**Background**

Door and furniture plants lift flat panels off stacks by hand, swing them round and stand them in racks. Two people do it, and it hurts backs. We want to sell these plants a six-axis handling robot, complete with its stand and a gripper for panels, that works in a fenced indoor cell. The panels lie stacked, so only their top face is free.

**Goals**

- Payload 180 kg, gripper included, so that the same arm can later carry heavier tools.
- Lay a panel flat with its centre 2.5 m from the robot's upright axis, at any height from 0.2 to 2.1 m above the floor, all the way round.
- Handle panels from 1.8 × 0.6 m upward: 20 kg at full speed, and 40 kg, lying or upright, at gentle speed (up to 4 m/s²).
- Swing half a turn in 2.5 s or less.
- Repeat a position within ±1 mm.
- Hold its pose and its panel if power fails, and still know its position after a weekend switched off.

**Constraints**

- 300 robots a year. It is a middle-priced machine: cost matters, but downtime costs the customer more.
- Tool interface to ISO 9409-1-125-6-M10, which customers' tools already fit.
- The stand is anchored to a concrete floor within 1.3 × 1.1 m.
- No more than 2 t in all, for the customers' fork trucks.
- Supply: three-phase 400 V through a separate control cabinet, and air at 6 bar.
- No grease may drip on panels.
- We have a machine shop with turning, milling and grinding, sheet metal work, welding, painting and assembly. Foundries, forges, moulders, extruders, gear shops and makers of drives and bearings supply the rest.

# The design

**How far, how high, how heavy**

I start from the wrist, because a panel laid flat hangs straight below it. From the wrist centre to the flange I allow 240 mm, and the gripper adds another 240 mm down to the cups. A panel at 2.1 m therefore needs the wrist at 2.58 m, and one at 0.2 m needs it at 0.68 m.

The shoulder stands 350 mm out from the upright axis and 890 mm above the base. The lower arm is 1,200 mm long. The forearm is 1,550 mm, set 260 mm above the elbow. The elbow never opens quite straight, for a reason that follows, so shoulder to wrist is 2,720 mm at most. With the base on the floor, the high panel would be reached at 350 + √(2,720² − 1,690²) = 2,480 mm, just short. A stand 482 mm high lifts the shoulder to 1,372 mm and gives 2,790 mm there, and 2,980 mm at the low panel.

The worst load for the wrist is 180 kg centred at the cups with the hand level: 180 × 9.81 × 0.48 = 850 N m, about 870 with the head's own weight.

**Keeping the elbow motor off the elbow**

The obvious layout puts the third motor and reducer at the elbow. They weigh 38 + 74 = 112 kg, and 1,200 mm out they would ask 112 × 9.81 × 1.2 = 1,320 N m more of the shoulder. The shoulder cannot spare it. About 510 kg already hangs from the elbow with full payload, which makes 6,000 N m; arm and link bring that to about 6,950, against a reducer rated at 7,000.

So both drives sit in the turret, one in each cheek. The far one turns a 340 mm crank, and a link of 1,200 mm pulls an equal lever behind the elbow. This parallelogram has a price: near its flat positions the link loses leverage. I keep the angle between arm and crank from 25° to 155°, where the lever is still 340 × sin 25° = 144 mm. At the drive's peak of 17,500 N m the link then carries 122 kN. Rubber buffers stop it just outside those angles.

A pull of 122 kN must not tilt the reducers. The crank's hub therefore runs in a spherical roller bearing on a journal bolted to the lower arm, with its middle 20 mm from the link's plane. The force closes through the arm. The link pivots and the elbow have pairs of tapered roller bearings on ground pins, each preloaded by a sleeve ground to length.

**Six drives**

All motors are bought servos with spring-applied brakes. All reducers are bought cycloidal units: ±1 mm at 3 m is about one minute of arc, which leaves no room for ordinary gear play.

- J1: 48 N m × 150 × 0.85 = 6,100 N m, so the reducer's 4,000 rules. It carries no weight moment, only acceleration. At 140°/s the motor turns at 3,500 rpm.
- J2 and J3: 48 × 180 × 0.85 = 7,300 N m, so again the reducer's 7,000 rules. J2 needs 6,950, J3 about 5,100.
- J4: rated at 1,350 N m against 870.
- J5: 6.4 × 171 × 0.85 = 930 N m against 870. That is only 7% in hand, and the motor sits in a closed casting, so its heat in steady work must be worked out.
- J6: 380 N m, enough for 180 kg centred 215 mm off the axis.

J1 and J4 are hollow, so their motors stand beside the axis and drive a centre gear round a cable tube. At J4 the forearm hangs on a spindle in two large tapered bearings, and the reducer gives only torque.

For the wrist I weigh long shafts through the forearm against motors in the wrist. Shafts would fill the hollow that I want for cables. Two 6.5 kg motors 1.3 m out cost J3 only 13 × 9.81 × 1.3 = 166 N m, and it has 1,900 to spare. They lie across the wrist body, one above the other. One belt drives the J5 reducer; the other drives a shaft on the J5 axis and a pair of mitre gears to J6. J6's motor must therefore turn whenever J5 moves, which the controller handles.

**Iron where it is thick, tube where it is long**

At 300 a year, sand castings suit the big bodies: cores give hollow sections with bosses where bearings and screws need them, and patterns are affordable. Welding the same shapes from plate would mean many seams in parts that see every start. Base, deck and motor flanges are grey iron. Lower arm, crank, link and elbow housing see the link's pull, and the turret holds both shoulder drives; these are ductile iron, austempered for the first three. The walls are about 11 mm in base and turret and 9 mm in the lower arm. The wrist castings are aluminium A356, since their weight acts at the end of the forearm.

The forearm is a 177.8 × 10 mm pipe in S355 between two turned flanges. At the root weld, 1.8 m from the load, the payload makes 180 × 9.81 × 1.8 = 3,180 N m; over a section modulus of 209,000 mm³ that is 15 MPa at rest. Starts and the forearm's weight raise the range to an estimated 45 MPa, still to be tested, and first to be compared with the weld's fatigue limit over a life of starts. The faces and pilots are ground after welding, in one holding.

The stand is sawn 80 × 5 mm square tube on two sole plates, 1,180 × 980 mm overall, with eight M20 anchors. Its top plate is milled after welding. The motor covers are moulded, with slots so that air passes the motors.

**Holding a panel by its top face**

Clamps need a free edge, and a stacked panel has none, so I use suction. Four 120 mm cups stand 400 × 1,440 mm apart on a frame of slotted aluminium profile. At 0.7 bar, with 9,300 mm² effective each, they pull 2,600 N. With friction 0.5 and a margin of two, they hold 650 N sideways. A 40 kg upright panel at 4 m/s² needs 40 × 13.8 = 550 N. A 20 kg panel at 3 m, just reaching full turning speed, sees 17.9 m/s² outward, 12.2 along its path and 9.8 down: about 24 in all, or 480 N. The ejector has a non-return valve.

**Cables**

Power, signals and air enter at the back of the base and rise freely through J1. Over 1.05 m they twist 172° per metre. The harness runs inside the lower arm, loops behind the elbow, and the wrist leads pass through J4. Two lithium cells behind a small lid keep the encoders' turn counts; each has its own diode, so one can be changed at a time.

**Putting it together**

The turret goes onto the base with its hollow reducer. Crank and lower arm are joined first and hung between the cheeks; the two reducers then enter from outside. Link, elbow housing and elbow pin follow, then spindle, forearm and the bench-built wrist. The shoulder motors and reducers come out sideways, and the wrist belts are behind two covers. Ø10 pins and gauges zero the axes.

**Check against the brief**

- Payload 180 kg: to be tested. By calculation the arm holds it at rest, centred on the tool's axis and no farther out than the cups, but J2 has only 50 N m in hand with the lower arm level, which is less than my masses may be out. That 7,000 N m rates the reducer's life while it turns; standing still it hardly wears, and starts may take it to 17,500. Holding asks 6,950 / 180 = 39 N m of the motor's 48, enough even if everything weighed a fifth more. So I fit no balancer, but the reducer's life and the motor's heat in steady work with full load at full reach must still be checked, with weighed parts.
- Reach: met, 2,790 mm at the top and 2,980 mm at the bottom, through ±180°.
- Panels: the cups cover 1,560 × 520 mm, so the size is met. Both weights are met by calculation for the swing; the friction, and fast moves of several axes at once, are to be tested.
- Half turn: 180/140 = 1.3 s plus about 0.6 s of ramps. Met by estimate, to be tested.
- ±1 mm: to be tested.
- Power failure: the batteries keep the position; 64 hours at 1 mA take 64 mAh, and one lithium AA cell holds about 2,400. Every motor has a brake, but whether the brakes hold full load, and how long the cups hold, is to be tested.
- Tool interface: met, six M10 on a 125 mm circle, an 80 mm pilot and a 10 mm dowel.
- Supply: met; the motors are 400 V types and the ejector runs on 6 bar.
- Floor area: met, 1,180 × 980 mm. The anchors' pull at the drives' peak isn't calculated yet; it sets their depth and the concrete needed.
- Mass: met. I specify 1,700 kg, which is my tally of the pieces. A fork truck chosen by too low a figure could be overloaded, so the papers state the weighed mass.
- Grease: every gear case is sealed; leakage is to be tested.
- Cost: not costed; castings and drives must be priced before release. Downtime isn't shown either, until repairs are timed.

Two stresses could drop the arm. At J3's peak, link and crank reach an estimated 305 MPa; common ductile iron yields at about 320, and at about 300 where it is over 30 mm thick. If J1, J2 and J3 all peak together, the edge of the arm's cable slot reaches about 329. The controller prevents that, but a controller can fail. So link, crank and lower arm are all cast in austempered ductile iron, which costs more but yields at about 500. That leaves margins of 1.6 for link and crank and 1.5 for the slot. They count yield only: before release I must also calculate fatigue, and the elbow housing's lever, which takes the same 122 kN in plain ductile iron. The three are machined after this heat treatment, because the iron grows in it.

Some weak spots stay open. Thin walls do not feed thick bosses, so small voids may remain in turret, arm and elbow housing despite risers and chills; the first castings must be X-rayed there. The elbow harness has only about 10 mm to spare at its stop, and needs a longer bow if it pulls on the first arm. The gripper's outside conduit limits J4 and J6 to a quarter turn in this cell; the buyer must be asked whether that is enough.

No robot may be released before bars cut from the thick parts of the first austempered castings have shown their yield.

design.py (build123d, millimetres) builds the pieces and their assembly, and ends with product, the parts list, where each made piece names the folder of its shop programs. Its other words: bodies: what moves as one, the first standing still; joins: how the copies of a body hold; joints: a tree, each at 0 in the pose drawn; loops: pins that close a linkage; couples: gears, screws, belts and cables; cables: drawn only; order: each copy with the way it comes from, and how far; show: about six seconds of the product at work; stands: false if it is held, hung or bolted down; mounted: what a wall, door or bench holds; yearly: how many are made in a year; spec: the ratings, loads, sizes and flows of such a product; drives: what moves each axis; tools: tool points with their payload; tolerances: datums, sizes and fits that matter, by piece. Part 1 of 5:

FILE: design.py
"""Six-axis robot with a parallelogram elbow drive, on a welded riser, with a suction frame for panels."""

import math
from functools import cache
from typing import NamedTuple

from build123d import *


# ---------------------------------------------------------------- sizes
# Each link is drawn with the lower arm upright and the forearm level, pointing to -x.

# Skeleton
SHOULDER_OUT, SHOULDER_UP = 350, 890
ARM_L, CRANK_L = 1200, 340
ELBOW_UP, FOREARM_L, HEAD_L = 260, 1550, 240
ARM_LEAN, FOREARM_DIP, LEVER_DROP = 32, 3.5, 6.5  # degrees

# Riser
RISER_X, RISER_Y = 480, 430  # half its length and width
TUBE, TUBE_WALL, TUBE_R = 80, 5, 10
LEG_L, MID_RAIL_UP = 440, 175
BRACE_LEAN, BRACE_FOOT = 30, 220  # from upright; its middle on the sole, from the leg
SOLE_L, SOLE_W, SOLE_T, SOLE_Y = 1180, 430, 19.05, 275
ANCHOR_X, ANCHOR_Y = 540, 130
TOP_L, TOP_W, TOP_T, TOP_HOLE = 950, 850, 25.4, 580
TOP_FACING = 2  # the seats of the feet are milled so deep after welding
RISER_H = SOLE_T + LEG_L + TOP_T - TOP_FACING

# Base and deck
STOCK = 4  # on cast faces that are machined
FOOT_A, FOOT_B, FOOT_H, FOOT_SEAT = 250, 350, 55, 32
FOOT_MID, FOOT_FACE = 252, 256  # the square that is milled at each foot
BASE_DOWEL_AT, BASE_DOWEL_D, BASE_DOWEL_L, BASE_DOWEL_IN = 295, 20, 50, 22
SKIRT_Z, SKIRT_R, CONE_R, BASE_H, BASE_WALL = 14, 368, 335, 240, 11
BASE_RIB, BASE_RIB_WAYS = 14, (31, 59)  # two ribs stand inside the cone over each foot
BOX_X, BOX_Y, BOX_LEAN = 455, 195, 6
DECK_D, DECK_Z, DECK_RIM, DECK_CIRCLE = 640, 225, 20, 596
COLLAR_R, COLLAR_Z, GUTTER_W, GUTTER_Z = 230, 335, 14, 258
DECK_POCKET, DECK_POCKETS, DECK_POCKET_Z = [(222, -34, 12), (256, -44, 14), (256, 44, 14), (222, 34, 12)], 12, 244  # between the ribs under the deck, which is solid round the reducer's carrier
PANEL_W, PANEL_H, PANEL_T = 310, 204, 4.76
GASKET_T, GASKET_GAP, PANEL_SPACER_D = 7, 5, 12  # foam, squeezed down to the spacers
WINDOW_W, WINDOW_H = 256, 150
POST_X, POST_W, POST_L, POST_H = 362, 60, 80, 140
POST_FOOT_L, POST_FOOT_H, POST_SCREW_Y, POST_DOWEL_Y = 160, 40, 60, 22
EARTH_LUG_T, EARTH_WASHER_T = 1, 0.8
BOARD_W, BOARD_H, BOARD_T, STANDOFF_H = 56, 110, 1.6, 12
BATTERY_LID = (74, 144)

# Turret
J1_Z, WHEEL_Z = 255, 402  # the reducer's output face and the centre gear
DRUM_R, DRUM_Z, FLOOR_Z, PAD_Z = 238, 360, 460, 490
J1_MOTOR_WAY, J1_MOTOR_TURN = -25, -40  # degrees about z
PAD_BOSS_WAY, PAD_BOSS_Z, PAD_BOSS_D, PAD_BOSS_OUT = 25, 446, 36, 138  # on the back of the motor's pad
WEB_OUT, RIM_OUT, CHEEK_OUT = 216, 250, 262  # faces of the set-back belly, of its rim and of the raised leg
RING_IN, RING_OUT, RING_R = 198, 268, 198
TURRET_WALL, FLOOR_T = 11, 13
HUB_Y, SHOULDER_MOTOR_Y = 145, 315  # faces of the reducers' outputs and of the motors
GROMMETS = [(-224, 550), (-126, 498)]  # near, and far
JUNCTION_X, JUNCTION_Y, JUNCTION_Z, JUNCTION = -160, -30, 466, (130, 138, 280)
RATING_PLATE, RATING_PLATE_UP, RATING_PLATE_Y = (96, 36, 0.91), 316, -225  # on the near cheek's back edge

# Lower arm: its side is wrapped round circles (x, z, r), and its width tapers toward the elbow
ARM_MID, ARM_EDGE = -45, 26
ARM_WALL = 9
ARM_SIDE = [(0, 0, 165), (615, 345, -500), (0, ARM_L, 90), (1348, 630, 1500), (-954, 215, -800)]
ARM_NEAR, ARM_FAR, ARM_TAPER_FROM, ARM_TAPER = -140, 40, 790, (4.3, 2)  # degrees on the near and the far side
HEAD_NEAR, HEAD_FAR, HEAD_D = -117, 87, (152, 160)  # faces of its elbow eye; the far one reaches toward the link
HUB_INSIDE, HUB_FAR = 8, 42  # the hub's far wall, which carries the journal for the crank
JOURNAL_PILOT, JOURNAL_FLANGE_D, JOURNAL_FLANGE, JOURNAL_CIRCLE, JOURNAL_SCREWS = 110, 176, 18, 150, 12
HUB_BEARING, HUB_RACE_R, HUB_BEARING_Y = (120, 180, 46), 83, 87  # 23024
HATCH_UP, HATCH_OUT, HATCH_L, HATCH_W, HATCH_T = 650, 112, 200, 84, 4.76
HARNESS_BOW_X, HARNESS_BOW_UP = -40, 850  # the slack in the arm, which the elbow draws out as it folds to its stop
CABLE_SLOT, CABLE_SLOT_W = (-112, 75), 70  # degrees round the hub from its bottom; the harness is free in it from stop to stop
SLOT_BEADS = [[(-160, 90, 36), (-158, 250, 8)], [(170, -5, 32), (146, 130, 8)]]  # they thicken the wall at its two ends
ARM_PANEL, ARM_PANEL_DEPTH = [(-88, 325, 32), (50, 325, 32), (32, 1015, 32), (-52, 1015, 32), (-46, 840, 60)], 5
BUFFERS = [(-55, 228), (35, 232)]
BUFFER_WALL, BUFFER_END, BUFFER_Y, BUFFER_PAD = 8, 4, -143, (166, 80)
FAR_BUFFER = (-110, 43, 200)  # for the crank's horn
STOP_D, STOP_IN, STOP_OUT, STOP_PRESS = 40, 36, 34, 0.07  # the steel pins under the arm's buffers

# Crank and bowed link
CRANK_NEAR, CRANK_FAR, CRANK_HUB_R = 47, 92, 136
LINK_Y, EYE_W, EYE_R = 130, 72, 61
LINK_SIDE = [(2, 10, 42), (246, 50, -200), (-70, 395, 200), (-472, 740, 600), (4, ARM_L - 8, 50), (-592, 770, -600), (-283, 345, -300)]
LINK_T, LINK_EDGE = 44, 12
LINK_POCKETS, LINK_POCKET_DEPTH = [[(74, 390, 36), (70, 690, 38)], [(64, 790, 36), (20, 1080, 28)]], 21  # in its far side
LINK_BUFFER, LINK_BUFFER_X, LINK_BUFFER_UP = (34, 110, 10), 9, 345
PIN_FLANGE_D, PIN_FLANGE, PIN_CIRCLE, PIN_SCREWS = 112, 16, 90, 10
PIN_SHANK_D, PIN_SHANK, PIN_COLLAR = 60, 34, 13
CAP_SPIGOT_D, CAP_SPIGOT, CAP_GAP = 42, 5, 1  # each cap stands clear of its pin's end, so that it clamps the cones

# Elbow housing
SLAB_FRONT, SLAB_BACK, SLAB_R, SLAB_TOP, SLAB_EDGE = -76, 15, 188, 455, 16
BELL_FRONT, BELL_R, BELL_RIB, BELL_RIB_FRONT = -152, 172, 40, -174
LUG_R, LUG_NEAR, LUG_FAR, LUG_GAP = 76, -178, 136, 3
EYE_ROOM_D = 216  # the bell is hollowed round the eye of the lower arm
ELBOW_CAP_T = 25  # it bridges the pin's end, and draws the pin through lugs and cones
FORK_PLAY = 2  # the fork is so much wider than the bearings and spacers, which the pin's shoulder draws against the far lug
LEVER_NEAR, LEVER_FAR, LEVER_R = 168, 228, 64
ROOT_POCKETS = [([(-20, 130, 22), (-28, 212, 19)], 42), ([(-20, 128, 18), (-22, 146, 18)], 72), ([(-14, 128, 20), (76, 88, 22)], 46)]  # in the far side of the lever's root, with their depths
ROOT_BLEND = [(94, 244, -80), (-26, 252, 38)]  # the lever's upper edge sweeps up into the body, behind the gear cover
LEVER_GUSSET = [(120, [(-24, 100, 42), (20, 22, 44)]), (144, [(-16, 126, 48), (86, 52, 42)]), (173, [(-8, 140, 56), (166, 46, 50)])]  # its sections along y, from the far lug to the lever
J4_X, J4_WHEEL_X, GEARBOX_BACK = -160, 30, 85  # the spindle's face and the centre gear
SPINDLE_D, SPINDLE_FLANGE, SPINDLE_CIRCLE, SPINDLE_SCREWS = 230, 28, 208, 12
QUILL_D, QUILL_FLANGE_D, QUILL_FLANGE, QUILL_SEAT, QUILL_CIRCLE, QUILL_SCREWS = 262, 310, 20, 65, 288, 16  # it holds the spindle's bearings in the bell
J4_MOTOR_WAY = 192  # degrees from +y toward +z
RAIL_W, RAIL_H, RAIL_WALL, RAIL_FRONT, RAIL_BACK, RAIL_MITRE = 80, 50, 4, -1215, 75, 35
RAIL_POST_X, RAIL_POST = -30, (70, RAIL_W, 92)
STAY_X, STAY_Z, STAY_L, STAY_W, STAY_T = 305, 28, 400, 50, 12.7
CONDUIT_D = 32

# Forearm and wrist
PIPE_D, PIPE_HUB, PIPE_HUB_BORE = 177.8, 70, 150
PIPE_WALL = 10
WELD_GROOVE = 13  # the width of each girth weld
NECK_X, NECK_D, NECK_BORE, NECK_CIRCLE = 415, 244, 170, 218
WRIST_Y, FORK_Y, NOSE_R, WRIST_BACK, WRIST_UP, WRIST_DRAFT = 135, 84, 112, 345, 126, 4
LID_H, LID_WALL, LID_PLUG_AT = 40, 5, (106, 18)
BELT_C, BELT_Y, WRIST_MOTOR_UP = 250, 155, 53
PULLEY_TEETH, BELT_PITCH, BELT_W = 30, 5, 15  # 5MGT
MOTOR_PLATE_T, HAND_HOLE = 7.94, (100, 80, 24)
J5_Y, J6_Z, KNUCKLE_Y, KNUCKLE_FAR = 46, -192, 62, 50  # the reducers' output faces, and the near and far side of the head
KNUCKLE_R, BARREL_R, BARREL_Z = 74, 81, -180
MITRE_MODULE, MITRE_TEETH, MITRE_SPIRAL, MITRE_FRONT, MITRE_BACK, MITRE_BORE, MITRE_HUB = 2, 22, 35, 16.5, 42, 14, 30
J5_SCREW_STEP = 22.5  # degrees; the output screws stand in two groups, beside the head's hollow
TOOL_D, TOOL_CIRCLE, TOOL_PILOT = 160, 125, 80  # ISO 9409-1-125-6-M10

# Gripper
ADAPTER_H, GRIP_PLATE = 45, (220, 280, 9.53)
PROFILE, BEAM_L, BEAM_X, BAR_L = 40, 1400, 90, 440  # 40 x 40 profile, slot 8
CUP_X, CUP_Y, CUP_D, CUP_H, STEM_L = 200, (BEAM_L + PROFILE) / 2, 120, 36, 105
SLOT_WASHER_D, SLOT_WASHER_T = 36, 5  # they bridge the slot and its lips; the screws on them are set to 20 N m
SENSOR_Y, SENSOR_STEM_D, SENSOR_STEM_L = -50, 12, 100
STUD_L, STUD_IN = 25, 10
EJECTOR_Y, TOOL_BOX_Y, BOX_FOOT = 320, -300, 10
END_CAP_T = 4

# Zeroing: each axis has a reamed hole in both of its links. A pin goes through the pair at J1, J2, J3 and J5, and a gauge with two pins bridges it at J4 and J6.
# They line up with the turret ahead, the lower arm leaning back, the forearm level and the wrist straight; the works measure each pair's true angle once
ZERO_D, ZERO_DEPTH = 10, 12
J1_ZERO_Z, J2_ZERO_LEAN, J3_ZERO_R, J5_ZERO_R = 370, 40, 220, 100


class Reducer(NamedTuple):
    """A cycloidal reducer along z: its output face is on z = 0, its input at z = length."""
    name: str
    flange: float
    circle: float
    count: int
    bolt: int
    body: float
    carrier: float
    length: float
    low: float  # the two faces of the case's flange
    high: float
    out_circle: float
    out_count: int
    out_bolt: int
    bore: float
    through: bool  # the output screws pass through the carrier
    ratio: float
    kg: float
    bare: bool = False  # it is sold without main bearings and seal


class Motor(NamedTuple):
    """A servo motor: its mounting face is on z = 0, and its shaft points to -z."""
    name: str
    square: float
    pilot: float
    circle: float
    bolt: int
    flange: float
    shaft: float
    shaft_l: float
    key: float
    end_bolt: int
    stator: float  # where stator, brake and encoder end
    brake: float
    encoder: float
    plug: int  # thread of its power socket
    kg: float


class Taper(NamedTuple):
    """A tapered roller bearing, ISO 355."""
    bore: float
    outside: float
    width: float
    cone: float
    cup: float


class Mesh(NamedTuple):
    """A pair of spur gears."""
    module: float
    pinion: int
    wheel: int
    width: float

    @property
    def centres(self):
        return self.module * (self.pinion + self.wheel) / 2


# Drives and bearings; motors and reducers have the sizes of their class, not of one make
R1 = Reducer("hollow cycloidal reducer 4000 N m, i = 36", 440, 410, 16, 12, 378, 320, 125, 83, 105, 250, 12, 16, 138, False, 36, 92)
R2 = Reducer("cycloidal reducer 7000 N m, i = 180", 360, 330, 24, 12, 300, 250, 135, 90, 115, 216, 21, 16, 60, True, 180, 74)
R4 = Reducer("hollow cycloidal reducer 1400 N m, i = 36, without main bearings", 260, 242, 16, 8, 224, 190, 75, 14, 28, 132, 12, 12, 96, False, 36, 19, bare=True)
R5 = Reducer("cycloidal reducer 1000 N m, i = 171", 190, 175, 12, 8, 160, 130, 76, 59, 71, 104, 10, 10, 26, True, 171, 11.2)
R6 = Reducer("cycloidal reducer 380 N m, i = 81", 146, 134, 12, 6, 122, 100, 62, 30, 42, 60, 8, 10, 26, False, 81, 5.5)
LARGE = Motor("AC servo motor 400 V 7.5 kW, 48 N m, to 4000 rpm, with oil seal, 24 V brake, absolute encoder and thermal protector", 180, 114.3, 200, 12, 20, 35, 79, 10, 8, 190, 242, 288, 40, 38)
MEDIUM = Motor("AC servo motor 400 V 3 kW, 14 N m, to 4000 rpm, with oil seal, 24 V brake, absolute encoder and thermal protector", 130, 110, 145, 8, 16, 24, 55, 8, 8, 145, 190, 228, 23, 14)
SMALL = Motor("AC servo motor 400 V 2 kW, 6.4 N m, to 6000 rpm, with 24 V brake, absolute encoder and thermal protector", 100, 95, 115, 6, 10, 19, 26, 6, 6, 122, 158, 190, 23, 6.5)
LINK_BEARING = Taper(50, 90, 21.75, 20, 17)  # 30210
ELBOW_BEARING = Taper(65, 120, 41, 41, 32)  # 33213; at J3's peak the far one carries 179 kN of its static 270
SPINDLE_BEARING = Taper(160, 220, 32, 30, 23)  # T4DB160; at J3's peak the forearm tilts the pair with 16100 N m, 171 kN of their static 415
MESH1, MESH4, BACKLASH = Mesh(3, 24, 100, 25), Mesh(2.5, 28, 92, 22), 0.15
RUN, PRESS = 0.04, 0.02  # clearance of a pilot, taken off the shaft, and interference of a bearing's ring
LIGHT_PRESS, CUP_PRESS, SPINDLE_PRESS = 0.01, 0.05, 0.05  # k5 under the small ball bearings, P7 round the outer rings of the roller bearings, n6 under the spindle's cones
SHIM_T = 1  # chosen at assembly
BOND_GAP = 0.03  # for retaining compound round a ring in aluminium, where a press would let go when warm
MOTOR_SEAL_H, MOTOR_SEAL_W, MOTOR_SEAL_Z = 6, 5, 1  # the FKM lip seal in the pilot of each motor whose shaft stands in grease: section, width and air side
PILOT, WIDE_PILOT = 0.1, 0.2  # what a bore that is circled with an end mill is made over the pilot that it takes, to 200 across and beyond

# Metric screws, class 12.9, set with thread locker: pitch, clearance hole, and ISO 4762 head and key
PITCH = {3: 0.5, 4: 0.7, 5: 0.8, 6: 1, 8: 1.25, 10: 1.5, 12: 1.75, 16: 2, 20: 2.5}
CLEAR = {3: 3.4, 4: 4.5, 5: 5.5, 6: 6.6, 8: 9, 10: 11, 12: 13.5, 16: 17.5, 20: 22}
CAP = {3: (5.5, 2.5), 4: (7, 3), 5: (8.5, 4), 6: (10, 5), 8: (13, 6), 10: (16, 8), 12: (18, 10), 16: (24, 14), 20: (30, 17)}
G14, G14_PITCH = 13.16, 1.337  # G1/4, ISO 228

# ---------------------------------------------------------------- modelling aids
X, Y, Z = Vector(1, 0, 0), Vector(0, 1, 0), Vector(0, 0, 1)
ON, UNDER = (Align.CENTER, Align.CENTER, Align.MIN), (Align.CENTER, Align.CENTER, Align.MAX)
FLIP = Rot(180, 0, 0)
CUT = Mode.SUBTRACT


def sin(degrees):
    return math.sin(math.radians(degrees))


def cos(degrees):
    return math.cos(math.radians(degrees))


def tan(degrees):
    return math.tan(math.radians(degrees))


def facing(way, x=0, y=0, z=0):
    """The plane through a point that looks along an axis. Its own x is the piece's x, or y if it looks along x."""
    return Plane((x, y, z), Y if abs(way.X) > 0.9 else X, way)


def circle_of(d, count, first=0):
    return [(d / 2 * cos(first + 360 * k / count), d / 2 * sin(first + 360 * k / count)) for k in range(count)]


def corners(x, y):
    return [(x, y), (-x, y), (-x, -y), (x, -y)]


def oblong(w, h, r, x=0, y=0):
    """The corner circles of a rounded rectangle."""
    return [(x + u, y + v, r) for u, v in corners(w / 2 - r, h / 2 - r)]


def outward(a, b):
    """The angle at which a band looks outward between two circles (x, y, r)."""
    return math.degrees(math.atan2(b[1] - a[1], b[0] - a[0]) - math.acos((a[2] - b[2]) / math.dist(a[:2], b[:2])))


def wrap(circles, grow=0):
    """The face inside a band laid anticlockwise round circles (x, y, r); a negative r is a hollow."""
    normals = [outward(a, b) for a, b in zip(circles, circles[1:] + circles[:1])]
    circles = [(Vector(x, y), r + grow) for x, y, r in circles]
    rim = lambda k, angle: circles[k][0] + Vector(cos(angle), sin(angle)) * circles[k][1]
    edges = []
    for k, (_, r) in enumerate(circles):
        start = normals[k - 1]
        sweep = (normals[k] - start) % 360 - (360 if r < 0 else 0)
        edges.append(Edge.make_three_point_arc(rim(k, start), rim(k, start + sweep / 2), rim(k, normals[k])))
        edges.append(Edge.make_line(rim(k, normals[k]), rim((k + 1) % len(circles), normals[k])))
    return Face(Wire(edges))


def pad(at, circles, height, draft=2, edge=0, grow=0):
    """A drafted extrusion of wrapped circles, with its top edge rounded."""
    with BuildPart() as part:
        extrude(wrap(circles, grow), height, dir=Z, taper=draft)
        if edge:
            fillet(part.faces().sort_by(Axis.Z)[-1].edges(), edge)
    return at * part.part


def turned(profile, at=None):
    """A profile of (radius, z) or (radius, z, fillet), revolved about z."""
    with BuildPart() as part:
        with BuildSketch(Plane.XZ) as sketch:
            Polygon(*[p[:2] for p in profile], align=None)
            for r, z, radius in (p for p in profile if len(p) > 2):
                fillet(sketch.vertices().sort_by_distance((r, z, 0))[0], radius)
        revolve(axis=Axis.Z)
    return at * part.part if at else part.part


def prism(at, profile, half):
    """A profile of (x, y) or (x, y, fillet), extruded to both sides of a plane."""
    with BuildPart() as part:
        with BuildSketch() as sketch:
            Polygon(*[p[:2] for p in profile], align=None)
            for x, y, radius in (p for p in profile if len(p) > 2):
                fillet(sketch.vertices().sort_by_distance((x, y, 0))[0], radius)
        extrude(amount=half, both=True)
    return at * part.part


def boss(at, d, height, edge=3, draft=3):
    """A round cast boss, d across at its top."""
    return turned([(0, 0), (d / 2 + height * tan(draft), 0), (d / 2, height, edge) if edge else (d / 2, height), (0, height)], at)


def sleeve(bore, d, low, high):
    return turned([(bore / 2, low), (d / 2, low), (d / 2, high), (bore / 2, high)])


def stepped(outside, inside=(), edge=0.5):
    """The profile of a turned piece from its steps (d, from z, to z), outside and inside, with every outer corner chamfered."""
    low, high = outside[0][1], outside[-1][2]
    points = [Vector(d / 2, z) for d, *ends in outside for z in ends] + [Vector(d / 2, z) for d, *ends in inside or [(0, low, high)] for z in ends][::-1]
    profile = []
    for a, p, b in zip(points[-1:] + points, points, points[1:] + points[:1]):
        u, v = (p - a).normalized(), (b - p).normalized()
        profile += [p - u * edge, p + v * edge] if p.X and u.cross(v).Z > 0.99 else [p]
    return [(p.X, p.Y) for p in profile]


class Holes(NamedTuple):
    """Drilled holes that go in from a plane."""
    at: Plane
    points: list
    d: float
    depth: float
    thread: float = 0
    thread_depth: float = 0
    sink: tuple = ()  # counterbore: diameter and depth
    reamed: bool = False
    pitch: float = 0  # if it is not the coarse one

    def cutters(self):
        r = self.d / 2
        mouth = (self.thread, self.thread_depth) if self.thread else self.sink
        top = [(r, -mouth[1]), (mouth[0] / 2, -mouth[1]), (mouth[0] / 2, 1)] if mouth else [(r, 1)]
        hole = turned([(0, -self.depth - r / tan(59)), (r, -self.depth), *top, (0, 1)])
        return [self.at.location * Pos(p) * hole for p in self.points]

    def seats(self, frame, lift=0):
        """Where the screws' heads bear: in the counterbores, or so far above the plane."""
        return [frame * self.at.location * Pos(x, y, lift - (self.sink[1] if self.sink else 0)) for x, y in self.points]

    def threads(self):
        ends = lambda p, z: tuple(self.at.from_local_coords((*p, z)))
        return [{"male": False, "d": self.thread, "pitch": self.pitch or PITCH[self.thread], "from": ends(p, 0), "to": ends(p, -self.thread_depth)} for p in self.points]


def tapped(at, points, m, depth):
    return Holes(at, points, round(m - PITCH[m], 1), depth + 3 * PITCH[m], m, depth)


def clear(at, points, m, depth, sunk=0):
    return Holes(at, points, CLEAR[m], depth + 1, sink=(math.ceil(CAP[m][0] + 1.5), sunk) if sunk else ())


def reamed(at, points, d, depth):
    return Holes(at, points, d, depth, reamed=True)


def zero_hole(at, depth=ZERO_DEPTH):
    return reamed(at, [(0, 0)], ZERO_D, depth)


def ports(at, points, wall):
    """Through a wall, for taper plugs DIN 906 M10 x 1."""
    return Holes(at, points, 9, max(wall + 2, 15), 10, 12, pitch=1)


def narrow_port(at, wall):
    """A taper plug's thread that ends in the wall, and a small hole on from it."""
    return [Holes(at, [(0, 0)], 9, 11.5, 10, 10, pitch=1), Holes(at, [(0, 0)], 4, wall + 2)]


class Seat(NamedTuple):
    """A round machined place between two diameters, from over a plane to a depth under it. A "bore" fits at d, a "spigot" at inner."""
    at: Plane
    d: float
    inner: float = 0
    depth: float = 0
    over: float = 0
    fit: str = ""

    def cutters(self):
        r, top = self.d / 2, self.over or 0.5
        mouth = [(r, -1), (r + 1.5, 0.5)] if self.fit == "bore" else [(r, top)]
        return [turned([(self.inner / 2, -self.depth), (r, -self.depth), *mouth, (self.inner / 2, top)], self.at)]


class Flat(NamedTuple):
    """A milled rectangle with round corners, from over a plane to a depth under it; an open one has no walls."""
    at: Plane
    w: float
    h: float
    depth: float = 0
    over: float = 0
    r: float = 11
    open: bool = False

    def cutters(self):
        return [pad(self.at.offset(-self.depth), oblong(self.w, self.h, self.r), self.depth + (self.over or 0.5), 0)]


def machine(*features):
    """Cuts the features from the part that is being built."""
    add([cutter for feature in features for cutter in feature.cutters()], mode=CUT)


def edges_between(part, way):
    """The edges at which the faces that look along a way, or against it, meet the others."""
    along = [abs(face.normal_at().dot(way)) > 0.7 for face in part.faces()]
    sides, others = ({edge for face, kind in zip(part.faces(), along) if kind == wanted for edge in face.edges()} for wanted in (True, False))
    return [edge for edge in part.edges() if edge in sides and edge in others]


# ---------------------------------------------------------------- where the links and drives stand
BASE = Pos(0, 0, RISER_H)
SHOULDER = BASE * Pos(-SHOULDER_OUT, 0, SHOULDER_UP)
ARM = SHOULDER * Rot(0, ARM_LEAN, 0)
CRANK = SHOULDER * Rot(0, LEVER_DROP - FOREARM_DIP, 0)
LINK = Pos((CRANK * Pos(CRANK_L, LINK_Y, 0)).position) * Rot(0, ARM_LEAN, 0)
ELBOW = Pos((ARM * Pos(0, 0, ARM_L)).position) * Rot(0, -FOREARM_DIP, 0)
WRIST = ELBOW * Pos(-FOREARM_L, 0, ELBOW_UP)
HEAD = Pos(WRIST.position)
TOOL = HEAD * Pos(0, 0, -HEAD_L)

J1_MOTOR_AT = (MESH1.centres * cos(J1_MOTOR_WAY), MESH1.centres * sin(J1_MOTOR_WAY))
J4_MOTOR_AT = (MESH4.centres * cos(J4_MOTOR_WAY), ELBOW_UP + MESH4.centres * sin(J4_MOTOR_WAY))
LEVER_AT = (CRANK_L * cos(LEVER_DROP), -CRANK_L * sin(LEVER_DROP))
WRIST_MOTOR_X = math.sqrt(BELT_C ** 2 - WRIST_MOTOR_UP ** 2)
J1_PAD = facing(Z, *J1_MOTOR_AT, PAD_Z).rotated((0, 0, J1_MOTOR_TURN - 90))
J4_PAD = facing(X, GEARBOX_BACK, *J4_MOTOR_AT)
PANEL_FACE = facing(Vector(cos(BOX_LEAN), 0, sin(BOX_LEAN)), BOX_X - (BASE_H - SKIRT_Z) / 2 * tan(BOX_LEAN), 0, (BASE_H + SKIRT_Z) / 2)
SIDES = (-1, 1)  # near and far


def on_shoulder(side, y):
    return facing(Y * side, -SHOULDER_OUT, side * y, SHOULDER_UP)


def on_forearm(way, x):
    return facing(X * way, x, 0, ELBOW_UP)


def seen_from(side, circles):
    """Circles given as (x, z, r), for a plane that looks to that side."""
    return circles if side < 0 else [(x, -z, *r) for x, z, *r in circles[::-1]]


def case_points(r):
    return circle_of(r.circle, r.count, J1_MOTOR_WAY if r is R1 else 180 / r.count)


def output_points(r):
    if r is R5:
        return [point for k in range(-2, 3) for point in circle_of(r.out_circle, 2, k * J5_SCREW_STEP)]
    return circle_of(r.out_circle, r.out_count)


def motor_points(m):
    return circle_of(m.circle, 4, 45)


def stop_seats(at):
    """The face round a stop pin, and its bore."""
    return [Seat(at, STOP_D + 4 * BUFFER_WALL, over=STOCK + 1), Seat(at, STOP_D, 0, STOP_IN, fit="bore")]


# ---------------------------------------------------------------- riser
FOOT_POINTS = corners(FOOT_A, FOOT_B) + corners(FOOT_B, FOOT_A)
TOP_HOLES = tapped(facing(Z, z=TOP_T), FOOT_POINTS, 20, TOP_T + 6)  # the plate is welded along its outer edge, clear of them
TOP_SEATS = [Flat(facing(Z, x, y, TOP_T), FOOT_FACE, FOOT_FACE, TOP_FACING) for x, y in corners(FOOT_MID, FOOT_MID)]
BASE_DOWEL_POINTS = corners(BASE_DOWEL_AT, BASE_DOWEL_AT)[1::2]
TOP_DOWEL_HOLES = reamed(facing(Z, z=TOP_T - TOP_FACING), BASE_DOWEL_POINTS, BASE_DOWEL_D, TOP_T)
BRACE_RISE = LEG_L - TUBE
BRACE_L = BRACE_RISE / cos(BRACE_LEAN)
BRACE_HALF = TUBE / 2 / cos(BRACE_LEAN)
BRACE_AT_RAIL = BRACE_FOOT - MID_RAIL_UP * tan(BRACE_LEAN)
# length along the middle, and the mitres at its two ends
RISER_CUTS = {
    "leg": (LEG_L, 0, 0),
    "long rail": (2 * (RISER_X - TUBE), 0, 0),
    "short rail": (2 * (RISER_Y - TUBE), 0, 0),
    "brace": (BRACE_L, -BRACE_LEAN, -BRACE_LEAN),
    "stub": (BRACE_AT_RAIL - BRACE_HALF, 0, BRACE_LEAN),
    "long tie": (2 * (RISER_X - TUBE - BRACE_AT_RAIL - BRACE_HALF), BRACE_LEAN, -BRACE_LEAN),
    "short tie": (2 * (RISER_Y - TUBE - BRACE_AT_RAIL - BRACE_HALF), BRACE_LEAN, -BRACE_LEAN),
}
BRACE_HEEL = Plane((-BRACE_FOOT * cos(BRACE_LEAN), 0, BRACE_FOOT * sin(BRACE_LEAN)), Y, (cos(BRACE_LEAN), 0, -sin(BRACE_LEAN)))  # the face of the leg


def box_tube(length, start, end, w=TUBE, h=TUBE, wall=TUBE_WALL, r=TUBE_R):
    """A hollow section along z with mitred ends."""
    with BuildPart() as tube:
        with BuildSketch(Plane.XY.offset(-w)):
            RectangleRounded(w, h, r)
            RectangleRounded(w - 2 * wall, h - 2 * wall, r - wall, mode=CUT)
        extrude(amount=length + 2 * w)
        split(bisect_by=Plane((0, 0, 0), Y, (-sin(start), 0, cos(start))), keep=Keep.TOP)
        split(bisect_by=Plane((0, 0, length), Y, (-sin(end), 0, cos(end))), keep=Keep.BOTTOM)
    return tube.part


def make_riser_leg():
    return box_tube(*RISER_CUTS["leg"])


def make_riser_long_rail():
    return box_tube(*RISER_CUTS["long rail"])


def make_riser_short_rail():
    return box_tube(*RISER_CUTS["short rail"])


def make_riser_stub():
    return box_tube(*RISER_CUTS["stub"])


def make_riser_long_tie():
    return box_tube(*RISER_CUTS["long tie"])


def make_riser_short_tie():
    return box_tube(*RISER_CUTS["short tie"])


def make_riser_brace():
    with BuildPart() as brace:
        add(box_tube(*RISER_CUTS["brace"]))
        split(bisect_by=BRACE_HEEL, keep=Keep.TOP)
    return brace.part


def make_sole_plate():
    with BuildPart() as plate:
        with BuildSketch():
            RectangleRounded(SOLE_L, SOLE_W, 15)
            with Locations(corners(ANCHOR_X, ANCHOR_Y)):
                Circle(CLEAR[20] / 2, mode=CUT)
        extrude(amount=SOLE_T)
    return plate.part


def make_top_plate():
    with BuildPart() as plate:
        with BuildSketch():
            RectangleRounded(TOP_L, TOP_W, TUBE_R - TUBE_WALL)
            Circle(TOP_HOLE / 2, mode=CUT)
        extrude(amount=TOP_T)
        machine(TOP_HOLES, *TOP_SEATS, TOP_DOWEL_HOLES)
    return plate.part


# ---------------------------------------------------------------- base
POST_POINTS, POST_DOWEL_POINTS = ([(0, side * y) for side in SIDES] for y in (POST_SCREW_Y, POST_DOWEL_Y))
PANEL_POINTS = corners(PANEL_W / 2 - 12, PANEL_H / 2 - 13) + [(0, PANEL_H / 2 - 13), (0, 13 - PANEL_H / 2)]
FOOT_HOLES = Holes(facing(Z, z=FOOT_H), FOOT_POINTS, CLEAR[20], FOOT_H + 1, sink=(42, FOOT_H - FOOT_SEAT))
DECK_THREADS = tapped(facing(Z, z=DECK_Z), circle_of(DECK_CIRCLE, 24, 7.5), 16, 36)
POST_THREADS = tapped(facing(Z, POST_X, 0, BASE_H), POST_POINTS, 20, 34)
POST_DOWEL_HOLES = reamed(POST_THREADS.at, POST_DOWEL_POINTS, BASE_DOWEL_D, BASE_DOWEL_IN + 2)
PANEL_THREADS = tapped(PANEL_FACE, PANEL_POINTS, 6, 13)
EARTH_THREAD = tapped(facing(Z, POST_X, BOX_Y - 38, BASE_H), [(0, 0)], 8, 14)
BASE_CUTS = [
    *[Flat(facing(-Z, x, y), FOOT_FACE, FOOT_FACE, over=STOCK + 1) for x, y in corners(FOOT_MID, FOOT_MID)],
    Seat(facing(Z, z=BASE_H), 2 * CONE_R + 20, DECK_D - 16, over=STOCK + 1),
    Flat(facing(Z, 365, 0, BASE_H), 150, 2 * BOX_Y - 30, over=STOCK + 1),
    Seat(facing(Z, z=BASE_H), DECK_D, DECK_CIRCLE - 44, BASE_H - DECK_Z, fit="bore"),
]
BASE_HOLES = [FOOT_HOLES, DECK_THREADS, POST_THREADS, POST_DOWEL_HOLES, PANEL_THREADS, EARTH_THREAD, reamed(FOOT_HOLES.at, BASE_DOWEL_POINTS, BASE_DOWEL_D, FOOT_H + 2)]


FOOT = [(FOOT_B - 10, FOOT_A, 35), (FOOT_A, FOOT_B - 10, 35), (150, 300, 20), (300, 150, 20)]


@cache
def base_skin():
    top, seat = BASE_H + STOCK, DECK_Z + STOCK
    with BuildPart() as skin:
        add(turned([(0, SKIRT_Z), (SKIRT_R, SKIRT_Z), (CONE_R, top), (0, top)]))
        add(pad(facing(Z, z=SKIRT_Z), oblong(300, 2 * BOX_Y, 28, BOX_X - 150), top - SKIRT_Z, BOX_LEAN))  # connector box
        for turn in range(0, 360, 90):
            add(Rot(0, 0, turn) * pad(facing(Z, z=SKIRT_Z), FOOT, FOOT_H - SKIRT_Z, 1.5, 2))
            add(Rot(0, 0, turn) * pad(facing(-Z, z=SKIRT_Z), FOOT, SKIRT_Z + STOCK, 1.5))
        add(boss(facing(-Z, z=top + 1), DECK_D - 2 * STOCK - 2, top + 1 - seat, 0), mode=CUT)
    return skin.part


@cache
def base_room():
    inside = lambda z: (SKIRT_R - BASE_WALL - (SKIRT_R - CONE_R) * (z - SKIRT_Z) / (BASE_H + STOCK - SKIRT_Z), z)
    sill, ledge, mouth = SKIRT_Z + 14, DECK_Z - 31, DECK_CIRCLE / 2 - 17
    with BuildPart() as room:
        add(turned([(0, -40), (334, -40), (338, SKIRT_Z), (338, sill), inside(sill + 8), inside(ledge - 14), (mouth + 32, ledge), (mouth, ledge), (mouth - 3, BASE_H + 40), (0, BASE_H + 40)]))
        add(pad(facing(Z, z=sill), oblong(276, 2 * (BOX_Y - BASE_WALL - 2), 24, BOX_X - 162), ledge + 20 - sill, BOX_LEAN) - boss(facing(Z, z=ledge), 2 * CONE_R, 60, 0))
        add(pad(PANEL_FACE.offset(-40), oblong(WINDOW_W, WINDOW_H, 16), 50, 0))
        add([boss(facing(-Z, POST_X + x, y, BASE_H), 44, 58, 0) for x, y in POST_POINTS], mode=CUT)  # metal for the post's screws
        rib = prism(Plane.XZ, [(312, SKIRT_Z + 2), (SKIRT_R, SKIRT_Z + 2), (SKIRT_R, ledge + 22), (312, ledge + 22)], BASE_RIB / 2)
        add([Rot(0, 0, turn + way) * rib for turn in range(0, 360, 90) for way in BASE_RIB_WAYS], mode=CUT)
    return room.part


def make_base():
    with BuildPart() as base:
        add(base_skin())
        add(base_room(), mode=CUT)
        machine(*BASE_CUTS, *BASE_HOLES)
    return base.part


J1_TUBE_D, J1_TUBE_SEAT, J1_TUBE_POINTS = 100, 106, circle_of(122, 4, 45)
J1_DRAIN_AT, J1_INLET_AT = (-61, 0), (60, 125)  # for grease: in the cable tube's flange, and in the turret's floor
DECK_HOLES = [
    clear(facing(Z, z=DECK_Z + DECK_RIM), DECK_THREADS.points, 16, DECK_RIM),
    clear(facing(-Z, z=DECK_Z), output_points(R1), R1.out_bolt, J1_Z - DECK_Z),
    tapped(facing(-Z, z=DECK_Z), J1_TUBE_POINTS, 6, 12),
    Holes(facing(-Z, z=DECK_Z), [J1_DRAIN_AT], 8, J1_Z - DECK_Z + 1),
]
DECK_CUTS = [
    Seat(facing(-Z, z=DECK_Z), DECK_D + 14, 550, over=STOCK + 1),
    Seat(facing(-Z, z=DECK_Z), DECK_D + 38.5, DECK_D - 0.3, DECK_RIM + STOCK + 1, fit="spigot"),
    Seat(facing(-Z, z=DECK_Z), R1.out_circle + 36, 86, over=STOCK + 1),
    Seat(facing(Z, z=DECK_Z + DECK_RIM), DECK_D + 10, DECK_CIRCLE - 36, over=STOCK + 2),
    Seat(facing(Z, z=J1_Z + 5), R1.carrier + 80, R1.carrier - 30, over=STOCK),
    Seat(facing(Z, z=J1_Z + 5), R1.carrier + WIDE_PILOT, 80, 5, fit="bore"),
    Seat(facing(Z, z=J1_Z), J1_TUBE_SEAT, 60, J1_Z - DECK_Z + 1, fit="bore"),
]


@cache
def deck_skin():
    low, rim, r = DECK_Z - STOCK, DECK_Z + DECK_RIM + STOCK, DECK_D / 2 + STOCK
    gutter = [(COLLAR_R + GUTTER_W + 5, GUTTER_Z + 9), (COLLAR_R + GUTTER_W + 3, GUTTER_Z + 9), (COLLAR_R + GUTTER_W, GUTTER_Z), (COLLAR_R + 4, GUTTER_Z), (COLLAR_R + 2, GUTTER_Z + 3)]
    with BuildPart() as skin:
        add(turned([(46, rim - 3), (47, low), (r, low), (r + 1, rim - 3), (r, rim), (278, rim), *gutter, (COLLAR_R, COLLAR_Z - 2), (COLLAR_R - 2, COLLAR_Z), (COLLAR_R - 6, COLLAR_Z),
                    (COLLAR_R - 8, J1_Z + 4), (R1.carrier / 2 + 30, J1_Z + 4), (R1.carrier / 2 + 24, J1_Z + 8), (R1.carrier / 2 - STOCK, J1_Z + 8), (R1.carrier / 2 - STOCK - 2, J1_Z + STOCK), (47, J1_Z + STOCK)]))
        with PolarLocations(0, DECK_POCKETS, 180 / DECK_POCKETS):
            add(pad(facing(Z, z=low), DECK_POCKET, DECK_POCKET_Z - low, 5), mode=CUT)
    return skin.part


def make_deck():
    with BuildPart() as deck:
        add(deck_skin())
        machine(*DECK_CUTS, *DECK_HOLES)
    return deck.part


POST_STEPS = [Flat(facing(Z, 0, side * (POST_L + POST_W) / 2, POST_H), POST_W + 30, POST_W, POST_H - POST_FOOT_H) for side in SIDES]
POST_HOLES = [clear(facing(-Z), POST_POINTS, 20, POST_FOOT_H), reamed(facing(-Z), POST_DOWEL_POINTS, BASE_DOWEL_D, BASE_DOWEL_L - BASE_DOWEL_IN + 2)]
POST_ZERO = zero_hole(facing(X, POST_W / 2, 0, J1_ZERO_Z - BASE_H), POST_W + 2)


def make_zero_post():
    """Guides the pin that zeroes the first axis, and takes the blow of the stop dogs that a cell may add to narrow its range."""
    with BuildPart() as post:
        Box(POST_W, POST_FOOT_L, POST_H, align=ON)
        machine(*POST_STEPS, *POST_HOLES, POST_ZERO)
    return post.part


SOCKET_X, SOCKET_CUTOUT, SOCKET_POINTS = (-35, 35), (36, 112), corners(16, 65)  # size 24B bulkhead housings
AIR_INLET_AT, BOARD_X = (-100, -30), 96
HOLDER_PEGS = [(-17, -16.2), (5, -16.2), (-5, 30.2), (17, 30.2)]
BOARD_POINTS = corners(BOARD_W / 2 - 5, BOARD_H / 2 - 5)
BATTERY_LID_THREADS = tapped(facing(Z, BOARD_X, 0, PANEL_T), corners(24, 64), 4, PANEL_T + 2)
PANEL_HOLES = [tapped(facing(Z, z=PANEL_T), [(x + u, v) for x in SOCKET_X for u, v in SOCKET_POINTS], 4, PANEL_T + 2), BATTERY_LID_THREADS]


def make_connector_panel():
    with BuildPart() as panel:
        with BuildSketch():
            RectangleRounded(PANEL_W, PANEL_H, 8)
            with Locations(PANEL_POINTS):
                Circle(CLEAR[6] / 2, mode=CUT)
            with Locations([(x, 0) for x in SOCKET_X]):
                RectangleRounded(*SOCKET_CUTOUT, 3, mode=CUT)
            with Locations(AIR_INLET_AT):
                Circle(10.25, mode=CUT)
            with Locations((BOARD_X, 0)):
                RectangleRounded(BOARD_W + 4, BOARD_H + 4, 3, mode=CUT)
        extrude(amount=PANEL_T)
        machine(*PANEL_HOLES)
    return panel.part


def make_battery_lid():  # it brings the board out on its lead, while the panel and its cables stay in place
    with BuildPart() as lid:
        with BuildSketch():
            RectangleRounded(*BATTERY_LID, 8)
            with Locations(BATTERY_LID_THREADS.points):
                Circle(CLEAR[4] / 2, mode=CUT)
            with Locations(BOARD_POINTS):
                Circle(CLEAR[3] / 2, mode=CUT)
        extrude(amount=PANEL_T)
    return lid.part


def make_panel_gasket():
    with BuildPart() as gasket:
        with BuildSketch():
            RectangleRounded(PANEL_W, PANEL_H, 8)
            RectangleRounded(WINDOW_W, WINDOW_H, 16, mode=CUT)
            with Locations(PANEL_POINTS):
                Circle(PANEL_SPACER_D / 2, mode=CUT)
        extrude(amount=GASKET_T)
    return gasket.part


def make_battery_board():
    with BuildPart() as board:
        with BuildSketch():
            Rectangle(BOARD_W, BOARD_H)
            with Locations(BOARD_POINTS):
                Circle(1.6, mode=CUT)
            with Locations(HOLDER_PEGS):
                Circle(1.3, mode=CUT)
        extrude(amount=BOARD_T)
    return board.part


# ---------------------------------------------------------------- turret
BELLY = (-190, 700, 292)  # the arc of the front wall
CHEEK = [(-SHOULDER_OUT, SHOULDER_UP, RING_R - 10), (-518, 736, -30), BELLY, (66, 422, 36), (-88, 856, -60)]
CREASE, CREASE_LEAN, RAMP_W = (-274, 620), 14, 70  # the leg's front edge, and the slope from it down to the belly
HEEL, HEEL_Z, FLOOR_FRONT = (64, 220, 36), 398, -110  # each leg's foot runs out into the drum
LASHING_POINTS = [(-208, 432), (42, 426)]
CHEEK_DRAFT, CHEEK_GROW, CHEEK_EDGE, CHEEK_IN = 1.2, 6, 16, WEB_OUT - TURRET_WALL
CHEEK_PAD, CHEEK_POINTS = facing(-Y, -322, -RIM_OUT - 6, 682), [(-22, 0), (22, 0)]
GROMMET_FACES = [facing(Y * side, x, side * CHEEK_OUT, z) for side, (x, z) in zip(SIDES, GROMMETS)]
# Lugs on the rings, from the shoulder's axis: those that zero J2 and J3, and the two stops of J2, each with the degrees that its gusset runs round the ring
ZERO_LUGS, ZERO_LUG_Y, ZERO_LUG_T = [Vector(32, 218), Vector(J3_ZERO_R, 0).rotate(Axis.Z, -LEVER_DROP)], 225, 40
STOP_LUGS, STOP_LUG_Y, STOP_LUG_W = [(Vector(250, -28), -30), (Vector(-200, -135), 30)], 232, 79
J1_INLET = ports(facing(Z, z=FLOOR_Z), [J1_INLET_AT], FLOOR_T + 2)
J1_CASE_THREADS = tapped(facing(-Z, z=DRUM_Z), [(x, -y) for x, y in case_points(R1)[1:]], R1.bolt, 22)
JUNCTION_POINTS = corners(60, JUNCTION[1] / 2 + 12)
JUNCTION_THREADS = tapped(facing(Z, JUNCTION_X, JUNCTION_Y, JUNCTION_Z), JUNCTION_POINTS, 6, 12)
JUNCTION_FEET = [facing(Z, JUNCTION_X + x, JUNCTION_Y + y, JUNCTION_Z) for x, y in JUNCTION_POINTS]
TURRET_FACES = [
    Seat(facing(-Z, z=DRUM_Z), 2 * DRUM_R + 6, R1.body - 14, over=STOCK + 1),
    Seat(J1_PAD, 258, 98, over=STOCK + 1),
    Seat(facing(Z, z=JUNCTION_Z), 150, 106, over=STOCK + 1),
    *[Seat(at, 30, over=STOCK + 1) for at in JUNCTION_FEET],
    *[Seat(at, 44, 0, TURRET_WALL + 1, over=over) for at, over in zip(GROMMET_FACES, (1, 18))],
]
TURRET_BORES = [
    Seat(facing(-Z, z=DRUM_Z), R1.body + WIDE_PILOT, 338, 23, fit="bore"),
    Seat(J1_PAD, LARGE.pilot + PILOT, 76, 8, fit="bore"),
    Seat(facing(Z, z=JUNCTION_Z), 120, 82, 13, fit="bore"),
    *[cut for side in SIDES for cut in (
        Seat(on_shoulder(side, HUB_Y + R2.low), R2.flange + 3, R2.body - 12, over=RING_OUT + 1 - HUB_Y - R2.low),
        Seat(on_shoulder(side, HUB_Y + R2.low), R2.body + WIDE_PILOT, R2.body - 38, HUB_Y + R2.low - RING_IN + 1, fit="bore"))],
]
TURRET_HOLES = [
    J1_CASE_THREADS, JUNCTION_THREADS, tapped(J1_PAD, motor_points(LARGE), LARGE.bolt, 18),
    *[holes for side in SIDES for holes in (
        tapped(on_shoulder(side, HUB_Y + R2.low), case_points(R2), R2.bolt, 25),
        tapped(facing(Y * side, y=side * (CHEEK_OUT + 10)), seen_from(side, LASHING_POINTS), 20, 30))],
    tapped(CHEEK_PAD, CHEEK_POINTS, 8, 12),
    J1_INLET, zero_hole(facing(X, DRUM_R, 0, J1_ZERO_Z)),
    *[zero_hole(facing(Y * side, lug.X - SHOULDER_OUT, side * (ZERO_LUG_Y + ZERO_LUG_T), lug.Y + SHOULDER_UP), ZERO_LUG_Y + ZERO_LUG_T + 2 - CHEEK_IN) for side, lug in zip(SIDES, ZERO_LUGS)],
]


def set_back(side, inward=0):
    """What lies outside the belly's web and the slope that rises from it to the leg, or outside their inner faces."""
    high, low = CHEEK_OUT + 1 - inward, WEB_OUT - inward
    profile = [(-60, 400), (-60, high), (-inward / 3, high, 60 - inward), (RAMP_W - inward / 3, low, 40 + inward), (500, low), (500, 400)]
    at = Plane((CREASE[0], 0, CREASE[1]), (-cos(CREASE_LEAN), 0, sin(CREASE_LEAN)), Vector(sin(CREASE_LEAN), 0, cos(CREASE_LEAN)) * -side)
    return prism(at, profile, 600)


def cheek_hollow(side, wall=TURRET_WALL):
    return pad(facing(Y * side), seen_from(side, CHEEK), CHEEK_OUT - wall, CHEEK_DRAFT, grow=CHEEK_GROW - wall - 1) - set_back(side, wall)

def cheek(side):
    """Half of the shell that rises from the drum: the leg is a channel, open to the inside."""
    x, z, r = BELLY
    rim = turned([(r - 34, WEB_OUT - 8), (r - 10, RIM_OUT), (r - 3, RIM_OUT), (r + 25, WEB_OUT - 8)], facing(Y * side, x, 0, z))
    floor = pad(facing(-Z, z=FLOOR_Z), oblong(400, 600, 10, FLOOR_FRONT + 200), 100, 0)
    with BuildPart() as half:
        add(pad(facing(Y * side), seen_from(side, CHEEK), CHEEK_OUT, CHEEK_DRAFT, CHEEK_EDGE, grow=CHEEK_GROW))
        add(set_back(side) - rim, mode=CUT)
        add(cheek_hollow(side) - floor, mode=CUT)
        add(prism(Plane.XZ, [(-700, 640), (FLOOR_FRONT - 20, 640), (FLOOR_FRONT - 20, FLOOR_Z), (400, FLOOR_Z), (400, 1200), (-700, 1200)], CHEEK_IN), mode=CUT)
    return half.part


@cache
def turret_skin():
    x, y, r = HEEL
    with BuildPart() as skin:
        add([cheek(side) for side in SIDES])
        add(turned([(0, DRUM_Z - STOCK), (DRUM_R, DRUM_Z - STOCK), (DRUM_R, FLOOR_Z - 14), (DRUM_R - 14, FLOOR_Z), (0, FLOOR_Z)], Rot(0, 0, 90)))
        add(pad(facing(Z, z=HEEL_Z), [(x, -y, r), (-4, 0, DRUM_R - 6), (x, y, r), (-60, 0, r)], FLOOR_Z - HEEL_Z, 0, 12))
        add(turned([(0, 368), (85, 368), (122, 410, 30), (126, PAD_Z + STOCK), (0, PAD_Z + STOCK)], facing(Z, *J1_MOTOR_AT)))
        add(boss(facing(Z, z=FLOOR_Z), 156, PAD_Z, 0, 0), mode=CUT)
        add(boss(Plane((*J1_MOTOR_AT, PAD_BOSS_Z), Z, X.rotate(Axis.Z, PAD_BOSS_WAY)), PAD_BOSS_D, PAD_BOSS_OUT, 0))
        add(boss(facing(Z, z=FLOOR_Z - 1), 144, JUNCTION_Z + STOCK + 1 - FLOOR_Z, 0))
        add([boss(at.offset(-54), 26, 54 + STOCK, 0) for at in JUNCTION_FEET])
        add(pad(CHEEK_PAD.offset(-42), oblong(72, 48, 12, 0, 8), 42, 4))
        for side in SIDES:
            add(turned([(0, RING_IN), (RING_R + 1.5, RING_IN), (RING_R, RING_OUT - 4), (RING_R - 4, RING_OUT), (0, RING_OUT)], on_shoulder(side, 0)))
            add([boss(facing(Y * side, u, side * (CHEEK_OUT - 44), v), 44, 54, 0, 2) for u, v in LASHING_POINTS])
        for side, lug in zip(SIDES, ZERO_LUGS):
            add(pad(on_shoulder(side, ZERO_LUG_Y), seen_from(side, [(p.X, p.Y, r) for p, r in ((lug, 24), (lug * 0.86, 32))]), ZERO_LUG_T, 2))
        for tip, gusset in STOP_LUGS:  # beyond the controller's range, these catch the buffers of the lower arm
            outline = [(p.X, p.Y, r) for p, r in ((tip, 14), (tip * 0.75, 18), (tip.rotate(Axis.Z, gusset) * 0.72, 12))]
            add(pad(on_shoulder(1, -STOP_LUG_Y), seen_from(1, outline if gusset < 0 else outline[::-1]), STOP_LUG_W, 2))
    return skin.part


@cache
def turret_rooms():
    """The gear case under the floor, and the cored bores of the two rings"""
    pilot, wall, ledge, roof = R1.body / 2 - STOCK, DRUM_R - TURRET_WALL, DRUM_Z + 34, FLOOR_Z - FLOOR_T
    with BuildPart() as case:
        add(turned([(0, 330), (pilot, 330), (pilot, ledge), (wall - 6, ledge), (wall, ledge + 6), (wall, roof - 8), (wall - 8, roof), (55, roof), (55, 520), (0, 520)]))
        add(turned([(0, 380), (45, 380), (45, ledge + 4), (92, ledge + 4), (111, 420), (112, roof - 4), (98, FLOOR_Z - 2), (53, FLOOR_Z + 10), (53, 520), (0, 520)], facing(Z, *J1_MOTOR_AT)))
    seat, bore, mouth = HUB_Y + R2.low + STOCK, R2.body / 2 - STOCK, R2.flange / 2 - STOCK + 1
    rings = [turned([(0, 170), (bore, 170), (bore, seat), (mouth, seat), (mouth, RING_OUT), (mouth - 3, 330), (0, 330)], on_shoulder(side, 0)) for side in SIDES]
    return [case.part, *rings]


def make_turret():
    with BuildPart() as turret:
        add(turret_skin())
        add(turret_rooms(), mode=CUT)
        machine(*TURRET_FACES, *TURRET_BORES, *TURRET_HOLES)
    return turret.part


def rating_plate_face():
    """On the drafted back edge of the near cheek, measured up from its foot."""
    (x, z, r), way = CHEEK[-2], outward(*CHEEK[-2:])
    out, up = Vector(cos(way), 0, sin(way)), Vector(-sin(way), 0, cos(way))
    origin = Vector(x, RATING_PLATE_Y, z) + out * (r + CHEEK_GROW + RATING_PLATE_Y * tan(CHEEK_DRAFT)) + up * RATING_PLATE_UP
    return Plane(origin, up, out - Y * tan(CHEEK_DRAFT))


def rounded_plate(w, h, thickness, r):
    with BuildPart() as plate:
        with BuildSketch():
            RectangleRounded(w, h, r)
        extrude(amount=thickness)
    return plate.part


def make_rating_plate():
    return rounded_plate(*RATING_PLATE, 3)


# ---------------------------------------------------------------- lower arm, crank and link
HATCH_FACE = facing(X, HATCH_OUT, ARM_MID, HATCH_UP)
HATCH_POINTS = [(0, HATCH_L / 2 - 11), (0, 11 - HATCH_L / 2)]
HATCH_THREADS = tapped(HATCH_FACE, HATCH_POINTS, 6, 12)
STOP_FACES = [*[facing(-Y, x, BUFFER_Y, z) for x, z in BUFFERS], facing(Y, *FAR_BUFFER)]
ARM_ZERO_AT = ZERO_LUGS[0].rotate(Axis.Z, J2_ZERO_LEAN)
ARM_ZERO = zero_hole(facing(-Y, ARM_ZERO_AT.X, BUFFER_Y, ARM_ZERO_AT.Y))
CLAMP_POINTS, CLAMP_UP, CLAMP_FOOT = [(0, -25), (0, 25)], 21, 12
HATCH_CLAMP_UP = 54
HATCH_HOLES = [tapped(facing(Z, z=HATCH_T), [(y, x) for x, y in CLAMP_POINTS], 4, HATCH_T + 2)]  # a clamp on its inside holds the harness
CABLE_OUT = facing(X, 0, ARM_MID, 1016)
ELBOW_SEAL = (85, ELBOW_BEARING.outside, 12)
ELBOW_SEAT = ELBOW_BEARING.width + 1 + ELBOW_SEAL[2]  # depth of the elbow's bearing seats
ELBOW_CUP_SEATS = [Seat(facing(Y * side, 0, y, ARM_L), ELBOW_BEARING.outside - CUP_PRESS, 80, ELBOW_SEAT, fit="bore") for side, y in zip(SIDES, (HEAD_NEAR, HEAD_FAR))]
ELBOW_PORTS = [ports(facing(X * side, side * 91, ARM_MID, ARM_L), [(0, 0)], 40) for side in SIDES]  # grease inlet and vent
JOURNAL_POINTS = circle_of(JOURNAL_CIRCLE, JOURNAL_SCREWS)
BUFFER_FACE = STOP_FACES[0].shift_origin((STOP_FACES[0].origin + STOP_FACES[1].origin) / 2)
ARM_CUTS = [
    Seat(facing(-Y, y=-HUB_Y - 5), 284, 164, over=STOCK + 1),
    Seat(facing(-Y, y=-HUB_Y - 5), R2.carrier + WIDE_PILOT, 164, 5, fit="bore"),
    Seat(facing(Y, y=HUB_FAR), JOURNAL_FLANGE_D + 24, 90, over=STOCK + 1),
    Seat(facing(Y, y=HUB_FAR), JOURNAL_PILOT + PILOT, 70, 10, fit="bore"),
    Flat(BUFFER_FACE, BUFFER_PAD[0] + 12, BUFFER_PAD[1] + 12, over=STOCK + 1),
    *[stop_seats(at)[1] for at in STOP_FACES[:2]],
    *stop_seats(STOP_FACES[2]),
    *[Seat(seat.at, d + 16, 70, over=STOCK + 1) for seat, d in zip(ELBOW_CUP_SEATS, HEAD_D)],
    Flat(HATCH_FACE, HATCH_W + 20, HATCH_L + 20, over=STOCK + 1),
]
ARM_HOLES = [tapped(facing(-Y, y=-HUB_Y), output_points(R2), R2.out_bolt, 28), tapped(facing(Y, y=HUB_FAR), JOURNAL_POINTS, 12, 21), HATCH_THREADS, ARM_ZERO, *ELBOW_PORTS]


def slot(length, width):
    return [(0, (length - width) / 2, width / 2), (0, (width - length) / 2, width / 2)]


def arm_width(near=0, far=0):
    """All that lies between the arm's two sides, or so far inside them."""
    top = ARM_L + 200
    (a, b), (u, v) = (ARM_NEAR + near, ARM_FAR - far), ((top - ARM_TAPER_FROM) * tan(angle) for angle in ARM_TAPER)
    return prism(Plane.YZ, [(a, -200), (b, -200), (b, ARM_TAPER_FROM, 3000), (b - v, top), (a + u, top), (a, ARM_TAPER_FROM, 3000)], 300)


def arm_body(wall=0):
    """The outside of the arm, or with a wall the room in it."""
    with BuildPart() as body:
        add([pad(facing(Y * side, y=ARM_MID), seen_from(side, ARM_SIDE), 110, 2, grow=-wall) for side in SIDES])
        add(arm_width(wall + ARM_PANEL_DEPTH - 1 if wall else 0, wall), mode=Mode.INTERSECT)
        fillet(edges_between(body.part, Y), ARM_EDGE - wall)
    return body.part


@cache
def arm_skin():
    with BuildPart() as skin:
        add(arm_body())
        add(pad(facing(Y, y=-HUB_Y), seen_from(1, ARM_PANEL), 45, 15) - arm_width(ARM_PANEL_DEPTH), mode=CUT)  # sunk panel
        add(boss(facing(-Y, y=-100), 272, HUB_Y + 5 + STOCK - 100, 0))
        add(pad(BUFFER_FACE.offset(-12), oblong(*BUFFER_PAD, 14), 12 + STOCK, 3))
        add(boss(STOP_FACES[2].offset(-STOP_IN), STOP_D + 22, STOP_IN + STOCK, 0))
        add(boss(facing(Y, y=HUB_INSIDE), JOURNAL_FLANGE_D + 10, HUB_FAR + STOCK - HUB_INSIDE, 0))
        add(boss(ARM_ZERO.at.offset(-20), 28, 20, 0))
        add([boss(facing(Y * side, 0, ARM_MID, ARM_L), d, abs(y - ARM_MID) + STOCK, 0, 2) for side, y, d in zip(SIDES, (HEAD_NEAR, HEAD_FAR), HEAD_D)])
        add(pad(HATCH_FACE.offset(-20), slot(HATCH_L + 8, HATCH_W + 8), 20 + STOCK, 0))
    return skin.part
